Fire brigades at refineries, fuel depots and warehouses have to put water and foam on fires where no crew can stand: beside tanks that may burst, or under roofs that may fall. They need a tracked firefighting robot with a water and foam cannon, driven by radio from a safe distance. It drags its own hoses in over kerbs, rubble and soaked ground, and stands firm while it throws. It must reach far with a jet and at the same time lay a broad blanket of foam close by.

The hoses bring water or ready-mixed foam solution. One line may burst or be taken off while the others feed. The robot also works inside halls full of smoke. One button on it must stop all motion and the water, and a robot without power must still be towable. The brigades service it themselves and may exchange the cannon.

It is a middle-priced product: cost matters, but less than coming back from the fire. The maker builds special vehicles. It has its own machining, welding, sheet metal and paint shops, and buys castings, forgings, mouldings, gears, hydraulics and electronics from the trade.

| Target | Value |
|---|---|
| Yearly volume | 20 |
| Hoses, from the rear | two of 80 mm, DN80 claw couplings on G3; two of 51 mm, claw couplings on G1¼ |
| Inlet pressure | 8 bar, surges to 16 |
| Flow at 8 bar | at least 35 L/s |
| Throw of the jet | at least 40 m |
| Recoil to carry | 1,600 N |
| Aim | 100° to each side at 7°/s; −10 to +65° at 4°/s |
| Driving | 0.9 m/s; 20° slope against 1,500 N of hose drag |
| Ground | at most 30 kPa; 90 mm clearance |
| Length × width × height, cannon forward and level, hoses off | 2,000 × 1,250 × 1,700 mm |
| Mass | at most 850 kg |
| Duty | 4 h, −20 to 60 °C, IP65 |
| Cannon's mounting | DN100 PN16 bolting |

The designer's answer:

## Wet above, dry below

Electricity and 40 L/s of water have to share one vehicle. I put everything electrical that can be in a closed hull, 590 mm wide, between the tracks. The pipes from the hoses to the cannon run in a separate body that is bolted on top by six M12 bolts. A leak then drains through the body's floor and not onto the battery.

I budget 650 kg. The pieces add up to nearer 740 kg, so I calculate with 740 kg, or 7.26 kN.

| Choice | Taken | Rejected, and why |
|---|---|---|
| Energy | battery, 51.2 V 150 Ah | an engine needs air in smoke and fills a hall with exhaust; a supply cable is a fifth line to drag through fire |
| Feed to the barrels | a pipe from each side of the tilt swivel | one pipe leaves 0.8 MPa on an 80 mm swivel, 4.0 kN, unbalanced, and runs at 12.4 m/s in a 64 mm bore instead of 6.2 |
| Tilt drive | enclosed worm gear | for 600 N m a linear actuator on a 150 mm lever needs 4.0 kN at best and 5.7 kN at the ends of a 90° swing, with its rod in the spray |
| Wheels | sprung arms | with fixed wheels, two on a kerb carry 3.6 kN each while the others hang |

## Four hoses in, three nozzles out

The hoses trail, so the inlets are at the stern. The large ones droop by 30° toward the ground. Each inlet has its own check valve, so a burst line does not drain the others. The hood over the electrics takes up the middle of the stern. The large pipes (88.9 × 3 mm) therefore run forward in side boxes, meet in a cross pipe at the front, and come back through a DN80 butterfly valve to the pedestal under the cannon. A relief valve opens at 16 bar.

I estimate that 8 bar at the inlets leaves 5.3 bar at the jet nozzle. Its 29 mm orifice then passes 660 mm² × 32.6 m/s, about 21 L/s. Two 26 mm foam nozzles behind swirl inserts add about 9.5 L/s each, 40 L/s in all. The foam nozzles spray onto two wire cloths in a 360 × 220 mm casing, which makes the broad blanket. The jet goes through a 120 mm tube below it.

## Holding the barrels against their recoil

The design recoil is 850 N on the jet line and 750 N on the foam line. These lie 228 and 403 mm from the tilt axis, because both barrels pass above the swivel and its gear case. The price is a moment that the tilt drive holds whenever they throw: 850 × 0.228 + 750 × 0.403 = 496 N m. With weight and seal friction I estimate up to 600 N m.

- **Tilt:** 40 N m from the motor × 40 teeth × 42 % efficiency = 670 N m continuous, 940 peak. 34 rpm gives 5°/s.
- **Pan:** the recoil lies in the centre plane. One blocked foam nozzle leaves 375 N × 70 mm = 26 N m, against 19 × 28 × 42 % = 220 N m. 41 rpm gives 8.7°/s.
- **Holding:** a greased worm can creep when shaken, so both motors have brakes.
- **Pan bearings:** they sit 91 mm apart. A level jet puts 880 N m at the lower one, so the upper one carries 9.7 kN, against 21 kN static. The post (80 mm outside, 64 mm bore) sees 30 MPa there.

Below the flange, the pedestal is welded to the body's floor and to its deck. The moment becomes a pair of forces in the planes of two 3 mm sheets. Two ribs carry the weight to the body's middle feet.

## Pulling hoses uphill

On 20° the tracks need 2.48 kN for the slope, 0.55 kN for rolling (8 % assumed) and 1.5 kN for the hoses. That is 4.53 kN, or 260 N m at each sprocket, whose pitch radius is 115 mm. Each drive (2 kW motor, 35:1 planetary reducer) gives 210 N m continuously and 500 at peak, so this climb is a short one. Turning on the spot at a friction of 0.7 takes about 170 N m. The 8 N m brakes hold 280 N m at the sprocket, and the slope with hoses asks 229.

At peak torque a tooth presses on the track's 14 mm steel core with 4.9 kN over 20 mm, about 1,130 MPa of contact pressure. Mild steel would indent, so the sprocket is 450 HB wear plate.

Eight trailing arms have coil springs of about 75 N/mm at the wheel. The recoil's 2.06 kN m about the ground then pitches the hull by 2°. The four end arms also have dampers.

## Twenty a year: plate, bar and tube

This volume pays for no casting patterns or press tools. Only the tyres, 400 a year, get a mould.

| Pieces | Material | Process | What it asks of the shape |
|---|---|---|---|
| Hull, tray, body | S235, mostly 3 to 6 mm | laser, folding, welding | flat blanks, straight bends |
| Side panels, deck hatch | aluminium 5052 | laser | flat |
| Arms, pivots, road wheel axles | S355 | laser, turning | plates with round pieces welded in |
| Idler axles, sprocket shafts, worms | 42CrMo4 | turning; shafts and worms ground | shoulders and reliefs |
| Wheel rims and webs | S235 | sawing, laser | a standard tube |
| Wheel hubs, gear cases, covers | aluminium 6061 | turning, milling | few set-ups |
| Pipes, pan post, tilt head, trunnion, horns, barrels | stainless 304 | sawing, turning, rolling, TIG welding | saddled ends; seats ground after welding |
| Worm wheels | phosphor bronze | turning, milling | throat wraps the worm |

Tracks, motors, reducers, brakes, bearings, valves, couplings, pipe elbows and electronics are bought; worm sets, tyres and the two control boards are ordered to drawing.

## Power and its paths

The current for tracks and cannon passes a fuse, a key isolator and a contactor. Phase leads run in ducts along the hull's sides. One 12 mm cable rises through the deck to the cannon's control box. Its loop is 560 mm long, and full pan needs 400. The stop button cuts the contactor and the brakes' supply; the water valve then shuts in 6 s. Were that left to the vehicle controller, the water would run on whenever it hung. A relay on its board therefore drops out with the button's supply and drives the valve shut without the processor. The relay switches 8 A, and the valve takes 30 W / 24 V = 1.25 A. If the 24 V supply itself dies, the valve stays open; a spring-return actuator isn't in the model yet. A pull handle at the stern frees both track brakes for towing by the M16 eyes.

## Building it and getting back in

The hull is welded and painted first. Drives, arms, wheels and tracks follow, then the electrics. The pipe header, pedestal and inlet pipes are pressure-tested before they enter the body. The body goes on as a unit, and so does the pan swivel; the tilt swivel and the barrels are built up on it.

Fuse blocks and the hull's controllers are reached under the hood, and the water valve through a deck hatch. To take a track off, the idler moves 40 mm forward. Battery, main fuse and track motors need the body lifted off, which stays open: the fuse must move under the hood, and the brigades have yet to be asked whether they can lift the body for the rest.

## Against the brief

| Target | Verdict |
|---|---|
| 20 a year | met: no tooling but the tyre mould |
| Hoses, cannon mounting | met: the stated couplings; eight M16 on 180 mm |
| 8 bar, surges to 16 | to be tested: the 88.9 mm pipe sees only 22 MPa at 16 bar. The foam nozzles' header has flat sides. At 4 mm they would bend at about 230 MPa if the nozzles were blocked then, and 304 yields near 210. Its walls are therefore 6 mm, which leaves (4/6)² = 44 % of that, about 100 MPa. Before release it must hold 24 bar with the nozzles plugged |
| 35 L/s | 40 estimated; to be tested |
| 40 m throw | to be tested; the 20 mm cone in the tube spreads the jet, and must shrink or go if the throw falls short |
| Recoil 1,600 N | met against tipping on level ground: 2.19 kN m sideways with the jet 15° down, against 3.30 of weight on 455 mm. Not to slide, it needs a grip of 1.6 cos 15° / (7.26 − 1.6 sin 15°) = 0.23, and 0.42 on a 10° slope; soaked ground is to be tested. On a 20° side slope it would tip unless its centre of gravity lay below 0.37 m, and I estimate 0.42. A tilt sensor on the vehicle controller's board therefore keeps the valve shut beyond 10° of lean in any direction. At 10° sideways the weight still holds 7.26 × (0.455 cos 10° − 0.5 sin 10°) = 2.62 kN m, even with that centre at 0.5 m. If the robot passes 10° while it throws, the controller holds the tracks for the 6 s in which the valve closes. Throwing on a lean is to be tested |
| Aim | met: ±120° at 8.7°/s; −15 to +75° at 5°/s |
| 0.9 m/s | met: 3,000 / 60 / 35 × 2π × 0.115 m = 1.03 |
| 20° with hoses | peak torque suffices for a short climb. A lasting one needs motors of 6.4 × 260 / 210 = 7.9 N m, so the brigades must say how long their slopes are. How long the peak lasts, and whether the ground gives the grip of 0.58 that it takes, is to be tested |
| 30 kPa | met: 7.26 kN on 2 × 0.84 × 0.18 m = 24 |
| 90 mm clearance | met: 104 under the arms and 98 under the drain plug, both at full bump |
| Smoke, kerbs, rubble | to be tested; to see through smoke the driving camera must be a thermal one, which isn't specified yet |
| Size | met: about 1,790 × 1,116 × 1,493 mm, with the idlers fully back |
| 850 kg | met: about 740, though over my budget |
| 4 h | to be tested; the battery allows 1.9 kW on average |
| −20 to 60 °C | to be tested: dry in 60 °C air I expect the battery near 49 °C after four hours of standing. Above 50 °C the two tracks together may draw 60 A from it, half of what they are rated for. The motors' own current is not cut, since half of 500 N m is 250 and the climb takes 260. If 60 % of the power arrives, the climb then goes at 60 A × 51.2 V × 60 % / 4.53 kN = 0.4 m/s. Two nozzles wet the hull while the hoses are charged. Against frost, two cocks drain the pipes; the battery must not be charged below 0 °C, and needs a heater or a warm garage for that |
| IP65 | to be tested |
| Stop, towing, loss of one hose | provided, to be tested; the stop with the controller halted too. Without 24 V it can't shut the water yet |
| Cost | not costed |

design.py (build123d, millimetres) builds the pieces and their assembly, and ends with product, the parts list, where each made piece names the folder of its shop programs. Its other words: bodies: what moves as one, the first standing still; joins: how the copies of a body hold; joints: a tree, each at 0 in the pose drawn; stops: copies that meet at the end of a range; couples: gears, screws, belts and cables; followers: pushed along until they touch; rolls: how it runs on the floor; springs: their two ends; cables: drawn only; order: each copy with the way it comes from, and how far; show: about six seconds of the product at work; along: threaded on before the wire is fixed; yearly: how many are made in a year; spec: the ratings, loads, sizes and flows of such a product; drives: what moves each axis; tools: tool points with their payload. Part 1 of 6:

FILE: design.py
"""Tracked firefighting robot with a ram's horn foam monitor. Sizes and places are the vehicle's own: x forward, y to its left, z up."""

import functools
import math
from collections import namedtuple

from build123d import *


STANCE = Rot(0, 0, 90)  # as it stands on the floor, it heads along +y
SIDES = (-1, 1)  # right, left
X, Y, Z = Vector(1, 0, 0), Vector(0, 1, 0), Vector(0, 0, 1)
PITCH = {3: 0.5, 4: 0.7, 5: 0.8, 6: 1, 8: 1.25, 10: 1.5, 12: 1.75, 16: 2}
CLEAR = {3: 3.4, 4: 4.5, 5: 5.5, 6: 6.6, 8: 9, 10: 11, 12: 13.5, 16: 18}
FINE = 1.5  # pitch of axle nuts, swivel nuts, nozzles and glands
SLIP = 0.05  # comes off the shaft of a pilot
TIGHT = 0.012  # goes on a shaft, or comes off a bore, at a pressed bearing ring: k5, N7; in aluminium the ring gets retaining compound too
PUSH_FIT = 0.02  # the play of what locates closely and goes together without a press: G6 round a bearing ring, f7 on a pin
EDGE_BREAK = 0.3  # comes off the cut edges of plates that a hand meets; drawn only where it touches another piece
WELD_GAP = 0.3  # on the diameter of a hole that takes a welded piece

# Hull. Sizes across it are distances from the centre plane.
HULL_LINE = [(-740, 494), (-740, 270), (-600, 150), (610, 150), (775, 240), (775, 385), (640, 494)]  # belly and nose
SIDE_LINE = [(-746, 494), (-746, 267), (-602, 144), (612, 144), (781, 236), (781, 388), (650, 494)]
HULL_W, SIDE_T, BELLY_T, TOP_T = 295, 6, 4, 6
INNER_W, NOSE_X, HULL_TOP = HULL_W - SIDE_T, HULL_LINE[4][0], HULL_LINE[0][1] + TOP_T
TOP_W, EAR = 300, (80, 420)  # an ear's width and reach
PAD_X, PAD_W, PAD_D, PAD_H, PAD_SPIGOT, PAD_PILOT = (-640, -100, 468), 392, 36, 4, 24, 20
HATCH, HATCH_W, LID_W, LID_LAP, LID_T, GASKET_T = (-200, 575), 262, 292, 28, 3, 2
LID_SCREW_W, LID_SCREW_ROW = 278, 8  # screws, flanges and fittings that pass into the hull or a control box go in with sealant
BAY, BAY_W = (-715, -275), 250  # opening under the hood
HOOD_LINE = [(-738, 507.6), (-530, 635), (-258, 635), (-258, 505)]
HOOD_W, HOOD_T, HOOD_FRAME, COVER_CORNER = 262, 3, (-762, -234), 14
HOOD_SCREW_INSET, HOOD_SCREW_ROWS = 11, (5, 6)  # screws along each side and across each end
GASKET_B, SQUEEZE = 16, 0.3  # a gasket is a band so narrow that its screws can squeeze it by 15 %
TOP_RIB, TOP_RIB_X = (30, 6), -230  # under the strip between hood and lid
BILGE_X, BILGE_BOSS, PLUG = -560, (44, 12), (24, 14, 29, 4)  # the hull drains by a screw plug DIN 908: thread, its length, collar, its height
TRAY, TRAY_W, TRAY_T, CROSS_TUBE_X, CROSS_TUBE_T = (-665, 575), 270, 6, -572, 2
TRAY_WINDOWS = [(-530, -370, 100), (-255, -105, 230), (60, 260, 190), (300, 500, 190)]  # from, to, half width
GUSSET_T, EAR_GUSSET = 6, (80, 40, 8)  # under each ear: reach, root and tip
HULL_RIB, HULL_RIB_END = (38, 10), -300  # takes the idler's moment off the hull's side
LAMP_W, LAMP_Z, RELEASE_Z, RELEASE_D, RELEASE_ROD = 110, 345, 440, 22, (8, -60)
TOW_BLOCK, TOW_Z = (50, 60, 25), (275, 305)  # welded into the corners of nose and stern
LOOM_SOCKET, WALL_GLAND, DECK_GLAND_X = (-175, 205), (70, 580), -60  # trunk and valve lead plug into the lid, and enter the body by its rear wall

# Running gear
TRACK_W, TRACK_B, BELT_T, GROUSER = 455, 180, 10, (22, 16, 8)  # grouser: foot, crown, height
CORE_D, CORE_DROP, CORE_GAP = 14, 1, 24  # a steel core at each pitch; between its horns the belt is open, and its bare middle lies in the sprocket
GUIDE_HORN, GUIDE_HORN_H = ((22, CORE_GAP / 2, 25), (10, 16, 22)), 20  # at root and tip: length, inner and outer face
WHEEL_PITCH, WHEEL_D = 280, 240
WHEEL_X = [WHEEL_PITCH * (k - 1.5) for k in range(4)]
WHEEL_Z = WHEEL_D / 2 + BELT_T + GROUSER[2]
TOP_RUN = 420  # inner face of the track's upper run
IDLER_X, IDLER_Z = -700, TOP_RUN - WHEEL_D / 2  # here a track of 85 pitches is taut
RIM_D, RIM_T, RIM_B, WEB_T, TYRE_B = 219, 4.5, 52, 6, 50
RING_D, RING_BORE, RING_T = 228, 178, 3
WEB_WINDOW, WEB_WINDOW_PCD, WHEEL_PCD, WHEEL_BOLTS = 36, 164, 96, 6
HUB_D, HUB_FLANGE, HUB_HALF, HUB_ENDS, HUB_BORE = 70, 116, 30, (-63, 50), 46
B6205, B7205, B6004, B61916 = (25, 52, 15), (25, 52, 15), (20, 42, 12), (80, 110, 16)
WHEEL_BEARING_Z, HUB_SEAL, AXLE_WASHER, ROLLER_WASHER = (-55, 17), (32, 52, 7), (21, 34, 3), (17, 28, 2.5)
CAP_H, CAP_SPIGOT, CAP_T = 17, 7, 3
AXLE_D, IDLER_ROOT, AXLE_THREAD, THREAD_L, AXLE_FILLET = 32, 40, 20, 30, 0.8
ROLLER_X, ROLLER_D, ROLLER_HALF, ROLLER_WAIST, ROLLER_GROOVE, ROLLER_BORE = (-395, 150), 84, 55, 42, 27, 28
ROLLER_Z, STUB_D, STUB_THREAD = TOP_RUN - ROLLER_D / 2, 26, 16

# Suspension
ARM_REACH, PIVOT_Z, ARM_T, ARM_W, ARM_HUB, BUMP, REBOUND = 140, 200, 15, 337, 40, 14, 3
FINGER, FINGER_TOP, STOP_HEAD, STOP_BOSS_D = 68, 2, 18, 36  # as the wheel drops, the arm's finger meets a screw's head
ARM_LINE = [(FINGER + 20, FINGER_TOP), (46, FINGER_TOP), (30, ARM_HUB), (-32, ARM_HUB), (-54, -5), (-134, -5), (-170, -45), (-170, -92), (-118, -92),
            (-14, -ARM_HUB), (30, -ARM_HUB), (FINGER + 20, -24)]
PIVOT_D, PIVOT_SHOULDER, BOSS_D, BOSS_L, END_PLAY, PIVOT_WASHER = 40, 301, 52, 50, 0.4, (13.5, 44, 4)
BUSH = (32, 40, 20, 48, 4)  # bore, outside, length, flange, its thickness
PIVOT_END = PIVOT_SHOULDER + BOSS_L + 2 * BUSH[4] + END_PLAY
SPRING_ARM, SPRING_D, SPRING_WIRE, SPRING_COILS, SPRING_L, SPRING_FREE = 95, 63, 11, 6.5, 140, 148  # 75 N/mm at the wheel: a level jet pitches the hull 2 degrees
SEAT_D, SEAT_T, SEAT_SPIGOT, SEAT_RISE, GUIDE_L, GUIDE_PIN = 63, 5, 36, 8, 80, 24
SPRING_X = [x + ARM_REACH - SPRING_ARM for x in WHEEL_X]
RAIL, RAIL_T, RAIL_L = (75, 50), 8, 920
RAIL_Z = PIVOT_Z + SPRING_L + SEAT_T  # underside of the rail's shelf
BUFFER = (17, 32, 32)  # the seat meets it at 8 degrees of bump, and has squeezed it by a quarter at 14
DAMPED, DAMPER_THREAD, DAMPER_L, PLUNGER_D, DAMPER_STROKE = (0, 3, 4, 7), (PLUG[0], 25), 80, 10, (-6, 34)  # the end arms have a damper inside the spring; full bump takes 23 of its stroke
BUTTON, BUTTON_R, BUTTON_SHANK = (16, 4), 25, (8, 8)  # its flat-ended rod stands on a hardened dome, which pushes along the rod however the seat leans
SLIDE, SLIDE_H, SLIDE_T, SLIDE_TRAVEL = (-37, 142), 110, 20, (40, 15)  # from the idler's axle; it goes so far forward to slacken the track, and back to take up wear
SLIDE_BOLTS = [(x, y) for x in (30, 110) for y in (-36, 36)]
BACKING, BACKING_T = (120, 108), 10
JACK_BLOCK, JACK_X, JACK_W, JACK_DROP, JACK_SCREW = (40, 30, 25), -515, 12, 15, 90

# Track drive
DRIVE_X, SPROCKET_D, SPROCKET_TEETH, SPROCKET_T = 678, 220, 17, 20  # the diameter is that of the track's inner face
SPROCKET_TIP, TOOTH_FLANK, TOOTH_R, GULLET_R = 248, 28, 5, CORE_D / 2 + 0.5  # the teeth reach through the track
DRIVE_Z = TOP_RUN - SPROCKET_D / 2
SPROCKET_PCD, DRIVE_HUB, DRIVE_HUB_FLANGE, DRIVE_HUB_ENDS = 98, 74, 120, (428, 500)
HOUSING_D, HOUSING_FLANGE, HOUSING_FLANGE_T, HOUSING_END, DRIVE_PCD = 110, 170, 16, 425, 140
B30209, CUP_B, CONE_B, CUP_BACKS = (45, 85, 20.75), 16, 19, (316, 406)
DRIVE_SEAL, SEAL_W, CUP_SHOULDER = (60, 80, 8), 412, 76
SHAFT_IN, SHAFT_COLLAR, SHAFT_ENDS = 35, 54, (240, 498)
HUB_KEY, REDUCER_KEY = (14, 9, 56, 5.5, 464), (10, 8, 45, 5, 267)  # DIN 6885: width, height, length, depth in the shaft, place
END_PLATE, REDUCER_SPIGOT = (62, 8), (90, 300)
ADJUSTER, ADJUSTER_BORE, ADJUSTER_PCD = (88, 301, 310), 66, 76  # a threaded ring sets 0.05 of end play on the bench: thread, from, to
LOCK_SCREW, LOCK_SCREW_W = (6, 12), 305  # locks the ring
REDUCER_D, REDUCER_L, RATIO, MOTOR_D, MOTOR_L, MOTOR_PCD = 160, 124, 35, 128, 95, 144
CARRIER_W, ROTOR_D = (216, 234), 64  # the reducer's planet carrier, the motor's magnets
BRAKE_D, BRAKE_L, BRAKE_PCD = 103, 42.8, 90
LEVER_Z, LEVER_L, LEVER_SWING, RELEASE_PULL = 8, 120, 8, 34  # one Bowden cable draws both brakes' release levers together

# Body
BODY_REAR, BODY_FRONT, BODY_W, DECK_Z, BODY_T, FLOOR_T = -720, 445, 552, 680, 3, 3
BODY_FOOT, FOOT_GUSSET, BODY_WASHER, ACCESS_D = (76, 80, 8), 50, (13, 30, 6), 32  # the feet are tacked on while they sit on the hull's pads
FLOOR_Z = HULL_TOP + PAD_H + BODY_FOOT[2]
WALL_Z, WALL_H = FLOOR_Z + FLOOR_T, DECK_Z - BODY_T - FLOOR_Z - FLOOR_T
NOTCH, RETURN = [(BODY_REAR, 370), (-400, 370), (-110, 230)], 45
PANEL_FOOT, PANEL_CORNER, POST_X, PANEL_POST = 410, (45, 52), -140, (40, 5)
CLINCH_HOLE = 6.4  # for a self-clinching nut M5
PANEL_SCREWS = [(x, z) for x in (BODY_REAR + 30, POST_X, BODY_FRONT - 30) for z in (545, 655)]
EYE_INSET, EYE_W, EYE_BOSS = 50, 515, (36, 24)
EYE_X, EYE_GUSSET = (BODY_REAR + EYE_INSET, BODY_FRONT - EYE_INSET), EYE_INSET - BODY_T - EYE_BOSS[0] / 2  # a gusset ties each eye to wall and floor
FLOOR_WINDOW = (170, 360, -200, 330)  # drains the body
DECK_HATCH, HATCH_LAP = [(224, 503), (330, 503), (418, 400)], 20  # half of it; the manifold and the shut-off valve go in and out here
HATCH_SCREW_ROWS, HATCH_SCREW_X = ((480, 6), (360, 5)), 300  # reach and number of the rear and the front row; one more at each side

# Manifold between the inlets and the deck
PIPE_Z, PIPE_W, MAIN, MAIN_BEND, CROSS_X = 590, 455, (88.9, 3), 76, 392
INLET_X, INLET_DROOP, NIPPLE_L, NIPPLE_T, G3, G3_PITCH, G3_L = -742, 30, 54, 5, 87.9, 2.309, 24  # G3 for DN80 claw couplings
INLET_COLLAR, PIPE_PLAY = (136, 6), 1  # the pipes slide in collars and stays, so that the valve's bolts draw the whole manifold onto its gaskets
CHECK, SMALL_CHECK, PIPE_NIPPLE_L = (140, 142, 100), (91, 66, 50), 44  # check valves with female threads: length, diameter, across flats
SMALL, SMALL_W, SMALL_Z, SMALL_X, SMALL_STUB_L, SMALL_NIPPLE_L = (42.4, 3.2), 328, 570, -765, 96, 60
G114, G114_L = 41.9, 22  # G1 1/4 for the small claw couplings
STAY_X, STAY_T, U_BOLT_X, U_BOLT, CRADLE_GAP = -480, 4, 74, (8, 92), 18  # U-bolt: thread, length of its legs; it draws its pipe onto a cradle at each side of it
CRADLE_X = (U_BOLT_X - CRADLE_GAP / 2 - STAY_T, U_BOLT_X + CRADLE_GAP / 2)
VALVE_L, VALVE_FLANGE, VALVE_FLANGE_T, VALVE_PCD, VALVE_BORE = 46, 132, 15, 150, 80  # face to face as EN 558 series 20
VALVE_FACE = VALVE_L / 2 + GASKET_T - SQUEEZE  # with its U-bolts slack the manifold goes 4 forward, and valve and gaskets drop in
VALVE_X = CROSS_X - MAIN_BEND - VALVE_FLANGE_T - VALVE_FACE
POT, POT_FOOT, POT_TOP = (114.3, 4), (150, 10), 646
POT_RIB_SWEEP, POT_RIB_REACH, POT_RIB_TOPS, POT_RIB_SEAT = 22.5, 435, (670, 610), 16  # two ribs, swept back from the pan axis, carry the pedestal on the body's middle feet
HAND_HOLE, HAND_HOLE_AT, RIB_PIPE_HOLE = (130, 75), (185, 585), 54  # through a rib go a hand to the gland nuts, the valve's lead and a small pipe
RIB_FIXTURE_HOLES = [(x, SMALL_Z) for x in (98, 408)]  # hold a rib while its edges are broken
DRAIN, DRAIN_Z, DRAIN_END, G12, G12_PITCH = (21.3, 2.6), 541, -135, 20.96, 1.814
TAP_W, TAP_Z, TAP_END = (170, 260), 558, 462  # at the cross pipes' floor: a drain cock on the right, a relief valve on the left, and outside them two nozzles that wet the hull
TAP_PORT, TAP_DIP = 12, 54  # inside each nipple the pipe is drilled square to its wall, so many degrees below level
TOP_FLANGE_D, FLANGE_D, FLANGE_T, FLANGE_PCD, FLANGE_BOLTS, FLANGE_BORE = 240, 220, 16, 180, 8, 76  # bolting of DN100 PN16

# Worm sets
MODULE, WORM_D, WHEEL_B, BACKLASH, PAN_TEETH, TILT_TEETH = 4, 42, 28, 0.3, 28, 40  # DIN 3975 form A, one start, right hand
LEAD, FLANK = math.pi * MODULE, math.tan(math.radians(20))
PAN_CENTRES, TILT_CENTRES = ((MODULE * teeth + WORM_D) / 2 for teeth in (PAN_TEETH, TILT_TEETH))
WORM_HALF, WORM_NECK, WORM_SEAT, WORM_ENDS, WORM_TAIL, TANG = 30, 31, 56, (-112, 88), 15, (10, 12)
WORM_BOSS, WORM_BOSS_HALF, BOSS_SCREWS = 62, 78, 48
ADAPTER, ADAPTER_T, COVER_T, GEAR_MOTOR_PCD, GEAR_MOTOR_PILOT, WORM_SEAL = 70, 12, 10, 86, 42, (15, 26, 7)
GEAR_MOTOR_D, GEAR_MOTOR_L, GEAR_MOTOR_SHAFT, KNOB, KNOB_FLATS, KNOB_PIN, KNOB_PIN_Z = 62, 254, 19, (40, 22), 32, (5, 24), -104

# Pan swivel
PAN_X, PAN_RANGE, PAN_WORM_Z = 90, 120, 802
BASE_T, POST_D, POST_BORE, POST_NOSE, POST_TOP, SWIVEL_THREAD = 15, 85, 64, 75, 868, 78
NOSE_PLAY, GUIDE_RING, GUIDE_GROOVE, GUIDE_RING_Z = 0.5, (4, 1.5), (4.2, 1.55), 863  # recoil moves the nose 0.09 in its bore, and only a PTFE ring may touch
PAN_BEARING_Z, INNER_LAND, OUTER_LAND, SPACER_D = (729, 820), 88, 102, 94  # a land touches one ring only
POST_NUT, POST_NUT_FLATS, PAN_KEY = (91, 9), 86, (10, 8, 36, 5, PAN_WORM_Z - 2)  # the key clocks the spacer too
CORD, GROOVE_B, GROOVE_DEPTH, POST_RING_Z, LEAD_IN = 3.5, 4.7, 2.75, 856, (2.2, 3)  # an O-ring enters over 20 degrees: on the diameter, length
STATIC_CORD, STATIC_GROOVE = 2.5, (3.3, 1.9)
PAN_CASE_D, PAN_CASE_BORE, PAN_PCD, PAN_BOLT_ANGLES = 150, 127, 138, (0, 36, 144, 180, 216, 270, 324)
PAN_CASE = (PAN_WORM_Z - WORM_BOSS / 2, PAN_WORM_Z + WORM_BOSS / 2)
SLEEVE_D, SLEEVE_FOOT, SLEEVE_STEP, PILOT_L, SWITCH_Z, SLEEVE_SEAL = 126, 718, 752, 4, 761, (POST_D, 100, 9)
TARGET_D, SWITCH_GAP, WEEP_D = 10, 1, 3  # a limit switch opens at the edge of a hole in the metal that passes it
FOOT_T, FOOT_HUB, FOOT_NECK, FOOT_SPIGOT, FOOT_BORE, FOOT_TOP, RISER = 10, (106, 852), 86, 120, 68, 875, (76.1, 3.6)
PAN_LUG, STOP_T, OVERRUN = (104, 10, 16), 8, 2  # under the sleeve: bore, height, angle

# Tilt swivel
TILT_Z, TILT, TILT_RANGE = 977, 36, (-15, 75)
HEAD_D, HEAD_HALF, CHAMBER_D, CHAMBER_HALF, HEAD_PCD, CASE_DOWEL = 140, 60, 116, 30, 126, (8, 16)
TRUNNION_BORE, TRUNNION_HALF, TRUNNION_RING, NOSE_RING, WINDOW_DROP = 62, 96, 36.2, 90, 8
COLLAR_D, COLLAR_RIM, COLLAR_END, TILT_WHEEL_W, WHEEL_LIP, WHEEL_TIGHT, TILT_KEY = 116, 110, 116, 80, 3, 0.08, (8, 7, 22, 4, 78.5)
TRUNNION_END, DOG_POINT, DOG_SCREW_ANGLES = 76, (5.5, 3.5), (45, 135, 225, 315)  # set screws clock the collars and hold them against the water's push
TILT_CASE_D, TILT_POCKET, TILT_FLOOR, CASE_NOTCH = 198, 176, HEAD_HALF + 5, (68, 9, 6)  # the notch clears the riser's foot
TILT_CASE = (TILT_WHEEL_W - WORM_BOSS / 2, TILT_WHEEL_W + WORM_BOSS / 2)
GEAR_LID_PCD, GEAR_LID_T, COLLAR_SEAL, SENSOR_R = 187, 4, (COLLAR_RIM, 130, 8), 72
STOP_LUG, TILT_DOG, TARGET_LAG = (120, 15, 30), (25, 10), 15  # lugs on the head: bore, height, angle; the dog between them: angle, thickness
GAUGE, GAUGE_RISE, GAUGE_THREAD, GAUGE_STEM = (63, 28), 8, (12, 10), 36  # a pressure gauge looks to the rear, so many degrees up

# Horns and barrels: u runs along the jets, v square to them, from the tilt axis
HORN, HORN_BEND, HORN_L, HORN_LEAN, HORN_FLANGE_T = (70, 3), 65, 236, 14.5, 10
HORN_PCD, HORN_BOLT_ANGLES, HORN_DOWEL_ANGLES, HORN_DOWEL, DOWEL_TIGHT = 93, (70, 140, 220, 290), (105, 255), (10, 24), 0.02
DOWEL_STUD, DOWEL_SOCKET = (6, 10), (5, 4)  # a horn dowel is screwed down to the floor of its bored seat: thread and its length; key and its depth
HORN_W = COLLAR_END + GASKET_T + HORN_FLANGE_T  # the horns go on with 2 to spare at each side, and the gaskets are slid in after them
CROSS_U, JET_V = -HORN_L * math.sin(math.radians(HORN_LEAN)), HORN_L * math.cos(math.radians(HORN_LEAN))
JET_BODY = (62, 75, 105, 118, 157, 185)  # u of its rear face, cone, rib, waist, spigot and mouth
JET_NECK, JET_RIB, JET_THREAD, JET_SEAT, AIR_CHAMBER, AIR_HOLES = 76, 130, 60, 125, 106, (6, 14, 91)
JET_NOZZLE, JET_ORIFICE = (105, 133, 195), 29  # 21 L/s at the 5.3 bar that 8 bar at the inlets leave here
BREAKER, BREAKER_U, BREAKER_PIN, SPIDER_T, SPOKE = (20, 36), 255, 10, 8, 4  # a cone on three spokes spreads the jet to the tube's wall
JET_TUBE, JET_MOUTH, TUBE_SCREW_U, MOUTH_BAND, MOUTH_BAND_U = (120, 2), 846, 172, (125, 14), 765
BRANCH, BRANCH_U, BRANCH_BEND, SOCKET_V, SOCKET_D = (60.3, 3), 14, 51, (292, 325), 72
FOAM_V, HEADER, HEADER_H, HEADER_T, HEADER_R, HEADER_HALF, BRANCH_PORT = 403, 60, 80, 6, 8, 102, 53
HEADER_U = BRANCH_U + BRANCH_BEND + HEADER / 2
NOZZLE_W, NOZZLE_U, NOZZLE_THREAD, NOZZLE_THREAD_L, NOZZLE_L, SPRAY_ORIFICE = 70, 180, 48, 16, 36, 26
NOZZLE_PIPE_D, NOZZLE_BORE, NOZZLE_COLLAR, NOZZLE_FLATS = 55, 40, (56, 12), 50
SWIRL, SWIRL_BORE, SWIRL_HOLES, SWIRL_ANGLE = (44, 8), 9, (5, 12, 27), 10  # with the orifice, 9.5 L/s a nozzle at the 4.3 bar that reach it
CASING_U, CASING_W, CASING_H, CASING_T, TRIM = (233, 603), 360, 220, 1.5, (2, 10)
SADDLE_U, SADDLE, SADDLE_EAR, SADDLE_T, SADDLE_SCREW_W = (285, 495), (94, 23), (146, 8), 15, 65
BAND_U, BAND_B, CASING_STAY_U, CASING_STAY = (262, 552), 10, (140, 253), 10
BAND_EDGE = 0.5
SCREEN_U, SCREEN_T, SCREEN_GAP, SCREEN_RIM, SCREEN_BAR, SCREEN_PITCH = 550, 5, 20, 10, 5, 48  # a grid behind each wire cloth takes the spray's push
MESH, MESH_WIRE = 2, 0.5
SCREEN_SCREWS, SCREEN_TAB = [(y, v) for y in (-SCREEN_PITCH, SCREEN_PITCH) for v in (-96, 96)] + [(side * 165.6, 0) for side in SIDES], (22, 24, 5)

# Control boxes and the units in the hull
BOX, BOX_T, BOX_AT, BOX_LEAN = (135, 195, 92), 2, (-272, -32, 905), 8
BOX_LID_T, BOX_LID_LAP, FOAM_T, FOAM_B, FOAM_BITE = 3, 3, 5, 8, 1.7  # the lid stops on the pillars, with the rim so deep in its foam gasket
PILLARS, PILLAR_D = [(x, y) for x in (-54, 54) for y in (-87, 87)], 10
BOARD, BOARD_HOLES, STANDOFF_H = (100, 150, 1.6), [(x, y) for x in (-45, 45) for y in (-70, 70)], 10
VALVE_RELAY, TILT_SENSOR = ((29, 13, 16), (-20, 35)), ((9, 8, 4), (25, 35))  # soldered on the vehicle board: size, place
BOX_GLANDS, GLAND_D, GLAND_BORE = [(x, z) for z in (31, 69) for x in (-26, 26)], 25, 18
BOX_VENT_AT, BOX_PLUG_AT, BOX_VENT_D, HULL_VENT_Z, HULL_VENT_D = (25, -48), (58, 58), 16, 575, 40
BRACKET_T, BRACKET_BARS, BRACKET_TAB, BRACKET_LINK = 6, (838, 935, 20), (878, 908), (-22, 8)
BRACKET_RIB = (-230, 12)  # holds the box against a push from the side: rear end and its width
TRUNK_D, CLIP_X, CLIP_REACH = 12, -100, 15
TRAY_Z = PIVOT_Z + PIVOT_D / 2 + TRAY_T
Unit = namedtuple("Unit", "size places screw sockets")  # housed units in the hull; all but the battery and its fuse lie under the hood
BATTERY, BATTERY_SOCKET_Z = Unit((480, 440, 250), [(280, 0)], 6, [(-240, 60), (-240, -60), (-240, 0)]), 95
TRACTION = Unit((190, 110, 60), [(-140, 405), (140, 405)], 5, [(-85, -35), (-85, 35), (-85, 0), (85, -36), (85, -12), (85, 12), (85, 36)])  # on the stern plate, which cools them: y, z
CONTACTOR = Unit((60, 50, 70), [(-537, 180)], 5, [(18, -8), (-18, -8), (0, 14)])
FUSE = Unit((90, 36, 34), [(-50, 60)], 5, [(-30, 0), (30, 0)])
FUSE_BLOCK = Unit((90, 70, 34), [(-617, 181), (-617, 63), (-617, -55)], 5, [(-28, -18), (-28, 18), (28, -24), (28, 0), (28, 24)])  # a bus bar's two studs, and three fused ways
MINUS_BUS = Unit((70, 80, 24), [(-626, -181)], 5, [(x, y) for x in (-18, 18) for y in (-26, 0, 26)])
CHARGE_RELAY = Unit((50, 40, 45), [(-478, 180)], 5, [(-14, 0), (14, 10), (14, -10)])
CONVERTER = Unit((160, 90, 45), [(-370, 180)], 5, [(70, -28), (70, 0), (70, 28)])
MONITOR_CONVERTER = CONVERTER._replace(places=[(-370, -180)])
RADIO = Unit((130, 80, 36), [(-522, -180)], 5, [(50, -24), (50, 0), (50, 24)])
SOCKET, MOTOR_SOCKET_W = (14, 10), (84, 102, 120, 138)  # keyed sockets; a track motor has one for its encoder and one for each phase
Lead = namedtuple("Lead", "d gland shift plug")  # a cable of a control box: its place in a gland, and its plug on the board
QUAD = [(x, z) for x in (-3.2, 3.2) for z in (-3.2, 3.2)]
VEHICLE_LEADS = {
    "supply": Lead(8, 0, (-3, 0), (-31, -54)), "contactor": Lead(4, 0, (4.2, 2.6), (-17, -54)), "charger": Lead(4, 0, (4.2, -2.6), (-17, -62)),
    "battery bus": Lead(5, 1, QUAD[0], (14, -62)), "monitor bus": Lead(5, 1, QUAD[1], (14, -54)), "release": Lead(4, 1, QUAD[2], (30, -62)), "valve": Lead(5, 1, QUAD[3], (34, -54)),
    **{name: Lead(5, 2 + k // 4, QUAD[k % 4], (11 * k - 38.5, -12))
       for k, name in enumerate(("right brake", "right lamp", "right bus", "radio", "stop", "left bus", "left lamp", "left brake"))}}
MONITOR_LEADS = {
    "tilt": Lead(10, 0, (0, 0), (-26, -52)), "pan": Lead(10, 1, (0, 0), (26, -52)), "trunk": Lead(TRUNK_D, 2, (0, 0), (0, -30)),
    **{f"switch {k + 1}": Lead(4, 3, QUAD[k], (13 * k - 8, 12)) for k in range(4)}}
UNITS, UNIT_FOOT = (BATTERY, CONTACTOR, FUSE, FUSE_BLOCK, MINUS_BUS, CHARGE_RELAY, CONVERTER, MONITOR_CONVERTER, RADIO), (20, 4)  # on the tray
DUCT, DUCT_T, DUCT_X, DUCT_Z = (400, 40, 60), 2, (-520, 70), 405  # cable ducts along the hull's sides, from their rear ends
CARRIER, CARRIER_X, MOUNTS, MOUNT = (190, 230, 3), -450, [(x, y) for x in (-82, 82) for y in (-100, 100)], (20, 15)
STOP_AT, SOCKET_AT, ISOLATOR_AT, AERIAL_AT = (60, 165), (75, 45), (-480, 0), (-450, 190)  # on the hood: up its slope and across, or x and y


Drilling = namedtuple("Drilling", "at along d depth thread pitch ream sink", defaults=(0, 0, False, 0))


def polar(d, angles):
    """Points on a circle: at the angles listed, or so many evenly from 0."""
    angles = [360 * k / angles for k in range(angles)] if isinstance(angles, int) else angles
    return [(d / 2 * math.cos(math.radians(a)), d / 2 * math.sin(math.radians(a))) for a in angles]


def square(side):
    return [(x * side / 2, y * side / 2) for x in SIDES for y in SIDES]


def spaced(first, last, count):
    return [first + (last - first) * k / (count - 1) for k in range(count)]


def aim(at, z_dir, x_dir=None):
    return Plane(at, x_dir=x_dir, z_dir=z_dir).location


def outward(side, x, w, z):
    """A place w from the centre plane, with its Z away from it and its X forward."""
    return aim((x, side * w, z), Y * side, X)


def upright(side, w, thickness, x=0, z=0):
    """The place of a plate drawn in side view, whose inner face lies w from the centre plane."""
    return aim((x, side * w + thickness * (side > 0), z), -Y, X)


def plain(points, z, d, depth, way=-1, **more):
    """Holes into the face at height z."""
    return [Drilling(Vector(x, y, z), Z * way, d, depth, **more) for x, y in points]


def tapped(at, along, d, depth, blind=False, pitch=0):
    """A tapped hole; a blind one is drilled three pitches deeper than its thread."""
    return Drilling(Vector(at), Vector(along), d, depth + 3 * (pitch or PITCH[d]) * blind, depth, pitch or PITCH[d])


def tapped_in(points, z, d, depth, blind=False, way=-1):
    return [tapped((x, y, z), Z * way, d, depth, blind) for x, y in points]


def drill(holes):
    """Cuts the holes out of the part in hand; threads stand at their major diameter."""
    cutters = []
    for hole in holes:
        start, lead = Plane(hole.at, z_dir=hole.along), 2
        cutters.append(Solid.make_cylinder(hole.d / 2, (hole.thread or hole.depth) + lead, start.offset(-lead)))
        if 0 < hole.thread < hole.depth:
            cutters.append(Solid.make_cylinder((hole.d - hole.pitch) / 2, hole.depth - hole.thread, start.offset(hole.thread)))
        if hole.sink:
            cutters.append(Solid.make_cone(hole.sink / 2, 0, hole.sink / 2, start))
    add(cutters, mode=Mode.SUBTRACT)


def stepped(start, outside, inside=(), edge=0.5):
    """Half section of a round piece along Z. Steps are (diameter, up to z), or (diameter, up to z, diameter there) for a cone. Square edges are chamfered."""
    def flank(steps):
        ends = [start, *(step[1] for step in steps)]
        return [p for z, (d, to, *last) in zip(ends, steps) for p in (Vector(d / 2, z), Vector((last[0] if last else d) / 2, to))]

    rim = flank(outside) + flank(inside or [(0, outside[-1][1])])[::-1]
    rim = [p for p, q in zip(rim, rim[1:] + rim[:1]) if (p - q).length > 1e-6]
    corners = []
    for a, p, b in zip(rim[-1:] + rim, rim, rim[1:] + rim[:1]):
        into, out = p - a, b - p
        sharp = edge and p.X > 0 and into.normalized().cross(out.normalized()).Z > 0.99 and min(into.length, out.length) > 2.4 * edge
        corners += [p - into.normalized() * edge, p + out.normalized() * edge] if sharp else [p]
    with BuildSketch(Plane.XZ) as section:
        Polygon(*[(p.X, p.Y) for p in corners], align=None)
    return section.sketch


def outline(points, radius=0):
    """A flat shape with rounded corners."""
    area = sum(a[0] * b[1] - a[1] * b[0] for a, b in zip(points, points[1:] + points[:1]))
    with BuildSketch() as shape:
        Polygon(*(points if area > 0 else points[::-1]), align=None)
        if radius:
            fillet(shape.vertices(), radius)
    return shape.sketch


def window(x0, x1, y0, y1, radius):
    return outline([(x0, y0), (x1, y0), (x1, y1), (x0, y1)], radius)


def circles(points, d):
    """Round holes in the sketch in hand."""
    with Locations(*points):
        Circle(d / 2, mode=Mode.SUBTRACT)


def folded(line, thickness, radius):
    """Section of a bent strip. The line gives the corners of one face, and the metal lies to its left."""
    points = [Vector(*p) for p in line]
    ways = [(b - a).normalized() for a, b in zip(points, points[1:])]
    lefts = [Z.cross(way) for way in ways]
    mitres = [lefts[0], *((a + b) / (1 + a.dot(b)) for a, b in zip(lefts, lefts[1:])), lefts[-1]]
    backs = [p + m * thickness for p, m in zip(points, mitres)]
    with BuildSketch() as strip:
        add(outline([(p.X, p.Y) for p in points + backs[::-1]]))
        for k in range(1, len(points) - 1):
            inner, outer = (backs[k], points[k]) if ways[k - 1].cross(ways[k]).Z > 0 else (points[k], backs[k])
            fillet(strip.vertices().sort_by_distance(inner)[0], radius)
            fillet(strip.vertices().sort_by_distance(outer)[0], radius + thickness)
    return strip.sketch


def key_outline(key):
    """A DIN 6885 A key seen from +X, at its place along Z."""
    with BuildSketch(Plane.YZ) as shape:
        with Locations((0, key[4])):
            SlotOverall(key[2], key[0], rotation=90)
    return shape.sketch


def key_seat(key, d, sides=(1,)):
    for side in sides:
        extrude(Pos(side * (d / 2 - key[3]), 0, 0) * key_outline(key), key[1], dir=X * side, mode=Mode.SUBTRACT)


def keyway_top(key, d):
    return d / 2 - key[3] + key[1] + 0.3


def keyway(key, d, z0, z1, twin=False):
    top = keyway_top(key, d)
    extrude(Pos(0, 0, z0) * window(-top * twin, top, -key[0] / 2, key[0] / 2, 0), z1 - z0, mode=Mode.SUBTRACT)


def flats(across, z0, z1, sides=SIDES):
    for side in sides:
        extrude(Pos(0, 0, z0) * window(side * across / 2, side * 100, -100, 100, 0), z1 - z0, mode=Mode.SUBTRACT)


def round_piece(start, outside, inside=(), holes=(), edge=0.5):
    with BuildPart() as piece:
        revolve(stepped(start, outside, inside, edge), Axis.Z)
        if holes:
            drill(holes)
    return piece.part


def disc(d, bore, thickness, *patterns, holes=()):
    """A flat ring; each pattern is (points, diameter)."""
    with BuildPart() as plate:
        with BuildSketch():
            Circle(d / 2)
            for points, size in [([(0, 0)], bore)] * bool(bore) + list(patterns):
                circles(points, size)
        extrude(amount=thickness)
        if holes:
            drill(holes)
    return plate.part


def pipe(size, start, end, holes=(), cope=None, mitre=0):
    """A pipe along Z. cope: (diameter, offset in X) of the run along Y through z = 0 that it stands on. mitre: its cut at z = start."""
    with BuildPart() as tube:
        revolve(stepped(start - size[0] * bool(mitre), [(size[0], end)], [(size[0] - 2 * size[1], end)], 0), Axis.Z)
        if mitre:
            split(bisect_by=mitre_plane(start, mitre))
        if cope:
            with Locations((cope[1], 0, 0)):
                Cylinder(cope[0] / 2, 2 * size[0], rotation=(90, 0, 0), mode=Mode.SUBTRACT)
        if holes:
            drill(holes)
    return tube.part


def mitre_plane(z, angle):
    return Plane((0, 0, z), z_dir=(-math.sin(math.radians(angle)), 0, math.cos(math.radians(angle))))


def port(size, z, d, offset=0, side=1):
    """An opening in a pipe's wall, on that side of X."""
    return Drilling(Vector(side * size[0] / 2, offset, z), X * -side, d, size[0] / 2)


def bore_of(size):
    return size[0] - 2 * size[1]


# Standard parts

def hexagon(across, z0, z1):
    """Adds a chamfered hexagon to the part in hand."""
    with BuildPart(mode=Mode.PRIVATE) as head:
        with BuildSketch(Plane.XY.offset(z0)):
            RegularPolygon(across / 2, 6, major_radius=False)
        extrude(amount=z1 - z0)
        corner, land = across * 1.16, across * 0.06
        revolve(stepped(z0, [(across * 0.98, z0 + land, corner), (corner, z1 - land), (corner, z1, across * 0.98)], edge=0), Axis.Z, mode=Mode.INTERSECT)
    add(head.part)


def socket(across, top, depth):
    with BuildSketch(Plane.XY.offset(top)) as recess:
        RegularPolygon(across / 2, 6, major_radius=False)
    extrude(recess.sketch, -depth, mode=Mode.SUBTRACT)


def shank(d, length):
    return [(0.85 * d, 0.08 * d - length, d), (d, 0)]


def sockets(places):
    """Adds the sockets for plugs to the bought unit in hand."""
    add([place * round_piece(-2, [SOCKET]) for place in places])


def make_hex_bolt(d, length):
    across, head = {6: (10, 4), 8: (13, 5.3), 10: (16, 6.4), 12: (18, 7.5), 16: (24, 10)}[d]
    with BuildPart() as bolt:
        revolve(stepped(-length, shank(d, length), edge=0), Axis.Z)
        hexagon(across, 0, head)
    return bolt.part


def make_cap_screw(d, length):
    head, key = {3: (5.5, 2.5), 4: (7, 3), 5: (8.5, 4), 6: (10, 5), 8: (13, 6), 10: (16, 8), 12: (STOP_HEAD, 10)}[d]
    with BuildPart() as screw:
        revolve(stepped(-length, [*shank(d, length), (head, 0.9 * d), (head, d, 0.9 * head)], edge=0), Axis.Z)
        socket(key, d, 0.55 * d)
    return screw.part


def make_button_screw(d, length):
    head, height, key = {4: (7.6, 2.2, 2.5), 5: (9.5, 2.75, 3), 6: (10.5, 3.3, 4)}[d]
    with BuildPart() as screw:
        revolve(stepped(-length, [*shank(d, length), (head, 0.15 * height), (head, 0.6 * height, 0.82 * head), (0.82 * head, height, 0.52 * head)], edge=0), Axis.Z)
        socket(key, height, 0.6 * height)
    return screw.part


def make_countersunk_screw(d, length):
    head, key = 2.24 * d, {4: 2.5, 5: 3, 6: 4}[d]
    with BuildPart() as screw:
        revolve(stepped(-length, [shank(d, length)[0], (d, (d - head) / 2), (d, 0, head)], edge=0), Axis.Z)
        socket(key, 0, 0.4 * d)
    return screw.part


def make_nut(d, across, height, insert=0):
    with BuildPart() as nut:
        hexagon(across, 0, height)
        if insert:
            revolve(stepped(height, [(0.94 * across, height + insert, 0.8 * across)], edge=0), Axis.Z)
        Cylinder(d / 2, 4 * height, mode=Mode.SUBTRACT)
    return nut.part


def make_clinch_nut():
    return round_piece(-0.9, [(CLINCH_HOLE, 0), (8.7, 2)], [(5, 2)], edge=0)


def make_dog_screw():
    with BuildPart() as screw:  # ISO 4028 M8 x 20, from its tip
        revolve(stepped(0, [(DOG_POINT[0] - 0.1, DOG_POINT[1]), (8, 20)], edge=0.4), Axis.Z)
        socket(4, 20, 5)
    return screw.part


def make_set_screw(d, length):
    with BuildPart() as screw:  # from its tip
        revolve(stepped(0, [(d, length)], edge=0.8), Axis.Z)
        socket(d / 2, length, 0.6 * d)
    return screw.part


def make_screw_plug():
    d, length, collar, high = PLUG
    with BuildPart() as plug:
        revolve(stepped(-length, [(d, 0), (collar, high)]), Axis.Z)
        socket(d / 2, high, 7.5)
    return plug.part


def make_ring(bore, d, width):
    return round_piece(0, [(d, width)], [(bore, width)], edge=0)


def make_bearing_ring(size, outer, edge=0.3):
    bore, d, width = size
    split_at = bore + 0.32 * (d - bore)
    ring = (split_at + 0.5, d) if outer else (bore, split_at)
    return round_piece(0, [(ring[1], width)], [(ring[0], width)], edge=edge)


def make_angular_ring(outer):
    """A ring of an angular contact bearing, whose outer ring takes thrust along Z."""
    bore, d, width = B7205
    if outer:
        return round_piece(0, [(d, width)], [(41.1, width, 34.1)], edge=0.3)
    return round_piece(0, [(41, width, 34)], [(bore, width)], edge=0.3)


def make_swivel_ring(outer):
    """A ring of a thin section bearing; the inner one carries the row of balls."""
    bore, d, width = B61916
    if outer:
        return round_piece(0, [(d, width)], [(OUTER_LAND - 1, 2.95), (OUTER_LAND + 1.1, width - 2.95), (OUTER_LAND - 1, width)], edge=0.3)
    return round_piece(0, [(INNER_LAND + 1, 3), (OUTER_LAND + 1, width - 3), (INNER_LAND + 1, width)], [(bore, width)], edge=0.3)


def make_o_ring(bore, cord):
    with BuildPart() as ring:
        Torus((bore + cord) / 2, cord / 2)
    return ring.part


def make_shaft_seal(size):
    bore, d, width = size
    return round_piece(0, [(d, width)], [(d - 4, width - 2), (bore, width)], edge=0.3)


def make_key(key):
    with BuildPart() as bar:
        extrude(key_outline(key), key[1], dir=X)
    return bar.part


def make_pin(d, length):
    return round_piece(0, [(d, length)])


def make_horn_dowel():
    (d, length), (stud, stud_l), (key, key_depth) = HORN_DOWEL, DOWEL_STUD, DOWEL_SOCKET
    with BuildPart() as dowel:  # from its shoulder
        revolve(stepped(-stud_l, [*shank(stud, stud_l), (d - PUSH_FIT, length)]), Axis.Z)
        socket(key, length, key_depth)
    return dowel.part


def make_spring_pin(d, length):
    """DIN 1481, as fitted."""
    with BuildPart() as pin:
        revolve(stepped(0, [(d, length)], [(0.6 * d, length)], edge=0.3), Axis.Z)
        Box(0.12 * d, d, length, align=(Align.CENTER, Align.MAX, Align.MIN), mode=Mode.SUBTRACT)
    return pin.part


def make_eye_bolt():
    with BuildPart() as eye:  # M16; the ring swivels on its screw
        revolve(stepped(-24, [*shank(16, 24), (35, 6), (34.4, 13, 8)], edge=0), Axis.Z)
        with Locations(Location((0, 0, 31), (90, 0, 0))):
            Torus(24, 6.5)
    return eye.part


def make_grease_nipple():
    with BuildPart() as nipple:  # for a DIN 71412 coupler
        revolve(stepped(-5.5, [*shank(6, 5.5), (6, 3), (4.5, 6), (4.5, 7.5, 6.5), (6.5, 10, 4)], edge=0), Axis.Z)
        hexagon(7, 0, 3)
    return nipple.part


def make_hole_plug():
    return round_piece(-6, [(ACCESS_D + 0.6, 0), (ACCESS_D + 4, 1.5, ACCESS_D)], [(ACCESS_D - 3, 0), (0, 1.5)], edge=0)


def make_cable_clip():
    middle = (CLIP_REACH, TRUNK_D / 2 + 2)
    with BuildPart() as clip:
        with BuildSketch(Plane.XZ):
            add(window(-6, CLIP_REACH, 0, 1.6, 0))
            with Locations(middle):
                Circle(TRUNK_D / 2 + 1.9)
            circles([middle], TRUNK_D)
        extrude(amount=6, both=True)
        drill(plain([(0, 0)], 1.6, CLEAR[5], 1.6))
    return clip.part


def make_elbow(size, radius):
    """A butt-weld elbow that starts along Z and turns toward X."""
    with BuildPart() as elbow:
        with BuildSketch():
            Circle(size[0] / 2)
            Circle(bore_of(size) / 2, mode=Mode.SUBTRACT)
        revolve(axis=Axis((radius, 0, 0), Y), revolution_arc=90)
    return elbow.part


# Hull

def unit_screws(unit):
    """Where a unit's feet are screwed down: four for the long ones, else two."""
    long, wide, _ = unit.size
    rows = (20 - long / 2, long / 2 - 20) if long > 170 else (0,)
    return [(x, side * (wide + UNIT_FOOT[0] + 2) / 2) for x in rows for side in SIDES]


LID = (HATCH[0] - LID_LAP, HATCH[1] + LID_LAP)
LID_SCREWS = [(x, side * LID_SCREW_W) for x in spaced(LID[0] + 13, LID[1] - 13, LID_SCREW_ROW) for side in SIDES] + [(x, k * LID_SCREW_W / 2) for x in (LID[0] + 13, LID[1] - 13) for k in (-1, 0, 1)]
HOOD_SCREW_X = spaced(HOOD_FRAME[0] + HOOD_SCREW_INSET, HOOD_FRAME[1] - HOOD_SCREW_INSET, HOOD_SCREW_ROWS[0])
HOOD_SCREWS = [(x, side * LID_SCREW_W) for x in HOOD_SCREW_X[1:-1] for side in SIDES] + [(HOOD_SCREW_X[end], y) for end in (0, -1) for y in spaced(-LID_SCREW_W, LID_SCREW_W, HOOD_SCREW_ROWS[1])]
PADS = [(x, side * PAD_W) for side in SIDES for x in PAD_X]
TRAY_MOUNTS = [(CARRIER_X - y, x) for x, y in MOUNTS]
TOP_HOLES = tapped_in(LID_SCREWS + HOOD_SCREWS, TOP_T, 6, TOP_T)
TRAY_HOLES = tapped_in(TRAY_MOUNTS, TRAY_T, 5, TRAY_T) + [
    tapped((x + dx, y + dy, TRAY_T), -Z, unit.screw, TRAY_T) for unit in UNITS for x, y in unit.places for dx, dy in unit_screws(unit)]
BELLY_BEND, SHEET_BEND = 6, 4
SLOPE_WAY = (Vector(*HOOD_LINE[1]) - Vector(*HOOD_LINE[0])).normalized()


def on_slope(up, y):
    """A place on the hood's slope, with its Z out of it."""
    way = Vector(SLOPE_WAY.X, 0, SLOPE_WAY.Y)
    return aim(Vector(HOOD_LINE[0][0], y, HOOD_LINE[0][1]) + way * up, way.cross(Y), way)


HOOD_FITTINGS = [(on_slope(*STOP_AT), 22.3), (on_slope(*SOCKET_AT), 30.3), (Pos(*ISOLATOR_AT, HOOD_LINE[1][1]), 24.3), (Pos(*AERIAL_AT, HOOD_LINE[1][1]), 16.3),
                 (aim((HOOD_LINE[2][0], 0, HULL_VENT_Z), X, Y), HULL_VENT_D + 0.3)]
BELLY_FITTINGS = [(aim((NOSE_X, y, LAMP_Z), X, Y), GLAND_D + 0.3) for y in (-LAMP_W, LAMP_W, 0)] + [
    (aim((HULL_LINE[0][0], 0, RELEASE_Z), -X, -Z), RELEASE_D + 0.3), (aim((BILGE_X, 0, HULL_LINE[2][1]), -Z, X), PLUG[0] + 2)]
REBOUND_STOP = Vector(ARM_REACH, PIVOT_Z) + Vector(FINGER, FINGER_TOP + STOP_HEAD / 2).rotate(Axis.Z, REBOUND)  # in side view, from under its wheel
HOUSING_BOLTS, IDLER_BOLTS = [(DRIVE_X + x, DRIVE_Z + z) for x, z in polar(DRIVE_PCD, 6)], [(IDLER_X + x, IDLER_Z + z) for x, z in SLIDE_BOLTS]
LOOM_POINTS = [(LOOM_SOCKET[0], side * LOOM_SOCKET[1]) for side in SIDES]


def fitting_holes(fittings, place, thickness):
    """The holes for fittings in a sheet that lies at that place."""
    spots = [(Plane(place.inverse() * at), d) for at, d in fittings]
    return [Drilling(spot.origin, -spot.z_dir, d, thickness + 1) for spot, d in spots]


def make_hull_side():
    with BuildPart() as side:
        with BuildSketch():
            add(outline(SIDE_LINE, 5))
            circles([(x + ARM_REACH, PIVOT_Z) for x in WHEEL_X], PIVOT_D + WELD_GAP)
            circles([(x, ROLLER_Z) for x in ROLLER_X] + [REBOUND_STOP + X * x for x in WHEEL_X], STUB_D + WELD_GAP)
            circles([(DRIVE_X, DRIVE_Z)], REDUCER_SPIGOT[0] + 1)
            circles(HOUSING_BOLTS, CLEAR[10])
            circles(IDLER_BOLTS, CLEAR[12])
        extrude(amount=SIDE_T)
    return side.part


BELLY_AT, HOOD_AT = upright(1, -INNER_W, 2 * INNER_W), upright(1, -HOOD_W, 2 * HOOD_W)
STERN_HOLES = [tapped((HULL_LINE[0][0], z + dz, INNER_W - y - dy), X, TRACTION.screw, BELLY_T) for y, z in TRACTION.places for dy, dz in unit_screws(TRACTION)]


def make_hull_belly():
    with BuildPart() as belly:
        extrude(folded(HULL_LINE, BELLY_T, BELLY_BEND), 2 * INNER_W)
        drill(fitting_holes(BELLY_FITTINGS, BELLY_AT, BELLY_T) + STERN_HOLES)
    return belly.part


def make_hull_top():
    with BuildPart() as top:
        with BuildSketch():
            add(window(HOOD_FRAME[0] - 2, SIDE_LINE[-1][0], -TOP_W, TOP_W, 5))
            for x in PAD_X:
                add(window(x - EAR[0] / 2, x + EAR[0] / 2, -EAR[1], EAR[1], 20))
            add(window(*HATCH, -HATCH_W, HATCH_W, 20), mode=Mode.SUBTRACT)
            add(window(*BAY, -BAY_W, BAY_W, 20), mode=Mode.SUBTRACT)
            circles(PADS, PAD_SPIGOT + WELD_GAP)
        extrude(amount=TOP_T)
        drill(TOP_HOLES)
    return top.part


PILOT_TOP = PAD_H + BODY_FOOT[2] - 1
PAD_HOLES = tapped_in([(0, 0)], PILOT_TOP, 12, PILOT_TOP + TOP_T)
TOW_HOLES = tapped_in([(0, 0)], TOW_BLOCK[2], 16, TOW_BLOCK[2])
BILGE_HOLES = [tapped(Z * BILGE_BOSS[1], -Z, PLUG[0], BILGE_BOSS[1], pitch=FINE)]


def make_body_pad():
    return round_piece(-TOP_T, [(PAD_SPIGOT, 0), (PAD_D, PAD_H), (PAD_PILOT, PILOT_TOP - 3), (PAD_PILOT, PILOT_TOP, PAD_PILOT - 3)], holes=PAD_HOLES)


def make_tow_block():
    with BuildPart() as block:
        Box(*TOW_BLOCK, align=(Align.CENTER, Align.CENTER, Align.MIN))
        drill(TOW_HOLES)
    return block.part


def make_bilge_boss():
    return round_piece(0, [BILGE_BOSS], holes=BILGE_HOLES)


def make_top_rib():
    with BuildPart() as rib:
        extrude(window(-INNER_W, INNER_W, -TOP_RIB[0], 0, 0), TOP_RIB[1])
    return rib.part


def make_tray():
    with BuildPart() as tray:
        with BuildSketch():
            add(window(*TRAY, -TRAY_W, TRAY_W, 10))
            for rear, front, half in TRAY_WINDOWS:
                add(window(rear, front, -half, half, 20), mode=Mode.SUBTRACT)
        extrude(amount=TRAY_T)
        drill(TRAY_HOLES)
    return tray.part

def make_ear_gusset():
    reach, root, tip = EAR_GUSSET
    with BuildPart() as gusset:
        extrude(outline([(0, 0), (reach, 0), (reach, -tip), (0, -root)]), GUSSET_T)
    return gusset.part


def make_hull_rib():
    (wide, thickness), rear = HULL_RIB, HULL_LINE[0][0] + BELLY_T
    with BuildPart() as rib:
        extrude(outline([(rear, 0), (HULL_RIB_END, 0), (HULL_RIB_END, wide / 3), (JACK_X, wide), (rear, wide)]), thickness)
    return rib.part


def make_cross_tube():
    return pipe((PIVOT_D, CROSS_TUBE_T), -INNER_W, INNER_W)


def cover_plate(ends, screws, thickness, opening=None, holes=()):
    """A lid or frame on the hull's top."""
    with BuildPart() as plate:
        with BuildSketch():
            add(window(*ends, -LID_W, LID_W, COVER_CORNER))
            circles(screws, CLEAR[6] + 0.4)
            if opening:
                add(window(*opening[0], -opening[1], opening[1], 20), mode=Mode.SUBTRACT)
            if holes:
                circles(holes, GLAND_D + 0.3)
        extrude(amount=thickness)
    return plate.part


def cover_gasket(screws):
    """A band along a cover's line of screws."""
    (rear, _), (front, wide), half = min(screws), max(screws), GASKET_B / 2
    with BuildPart() as gasket:
        with BuildSketch():
            add(window(rear - half, front + half, -wide - half, wide + half, half))
            add(window(rear + half, front - half, half - wide, wide - half, half), mode=Mode.SUBTRACT)
            circles(screws, CLEAR[6])
        extrude(amount=GASKET_T)
    return gasket.part


def make_hull_lid():
    return cover_plate(LID, LID_SCREWS, LID_T, holes=LOOM_POINTS)


def make_lid_gasket():
    return cover_gasket(LID_SCREWS)


def make_hood_frame():
    return cover_plate(HOOD_FRAME, HOOD_SCREWS, HOOD_T, (BAY, BAY_W))


def make_hood_gasket():
    return cover_gasket(HOOD_SCREWS)


def make_hood():
    with BuildPart() as hood:
        extrude(folded(HOOD_LINE[::-1], HOOD_T, SHEET_BEND), 2 * HOOD_W)
        drill(fitting_holes(HOOD_FITTINGS, HOOD_AT, HOOD_T))
    return hood.part


def make_hood_cheek():
    with BuildPart() as cheek:
        with BuildSketch() as shape:
            add(outline([(HOOD_LINE[0][0], HOOD_LINE[-1][1]), *HOOD_LINE]))
            fillet(shape.vertices().group_by(Axis.Y)[-1], SHEET_BEND + HOOD_T)
        extrude(amount=HOOD_T)
    return cheek.part


# Suspension

PIVOT_HOLES = [tapped(Z * side * PIVOT_END, Z * -side, 12, 25, True) for side in SIDES]
STOP_BOSS_END = ARM_W - ARM_T / 2 - 1
STOP_BOSS_HOLES = tapped_in([(0, 0)], STOP_BOSS_END, 12, 24, True)
ARM_HOLES = [tapped((0, ARM_HUB, ARM_T / 2), -Y, 6, ARM_HUB - BOSS_D / 2 + 1)]
GREASE_WAY = [Drilling(Vector(BOSS_D / 2, 0, ARM_W - PIVOT_SHOULDER - END_PLAY / 2 - BUSH[4]), -X, 4, (BOSS_D - BUSH[1]) / 2 + 1)]


def make_pivot_shaft():
    journal = BUSH[0] - SLIP
    return round_piece(-PIVOT_END, [(journal, -PIVOT_SHOULDER), (PIVOT_D, PIVOT_SHOULDER), (journal, PIVOT_END)], holes=PIVOT_HOLES)


def make_stop_boss():
    return round_piece(INNER_W, [(STUB_D, HULL_W), (STOP_BOSS_D, STOP_BOSS_END)], holes=STOP_BOSS_HOLES)


RAIL_HOLES = [Drilling(Vector(ARM_W - HULL_W, 0, x - sum(SPRING_X) / 4), Y, GUIDE_PIN + 0.5, RAIL_T) for x in SPRING_X]


def make_spring_rail():
    with BuildPart() as rail:
        extrude(outline([(0, 0), (RAIL[0], 0), (RAIL[0], RAIL_T), (RAIL_T, RAIL_T), (RAIL_T, RAIL[1]), (0, RAIL[1])]), RAIL_L / 2, both=True)
        drill(RAIL_HOLES)
    return rail.part


GUIDE_END = SEAT_T + GUIDE_L
GUIDE_HOLES = [Drilling(Z * GUIDE_END, -Z, DAMPER_THREAD[0], DAMPER_L + 2, DAMPER_THREAD[1], FINE)]
SEAT_HOLES = plain([(0, 0)], SEAT_T + SEAT_RISE, BUTTON_SHANK[0] - DOWEL_TIGHT, SEAT_T + SEAT_RISE, ream=True)


def make_spring_guide():
    return round_piece(-RAIL_T, [(GUIDE_PIN, 0), (SEAT_D, SEAT_T), (SEAT_SPIGOT, GUIDE_END)], holes=GUIDE_HOLES)
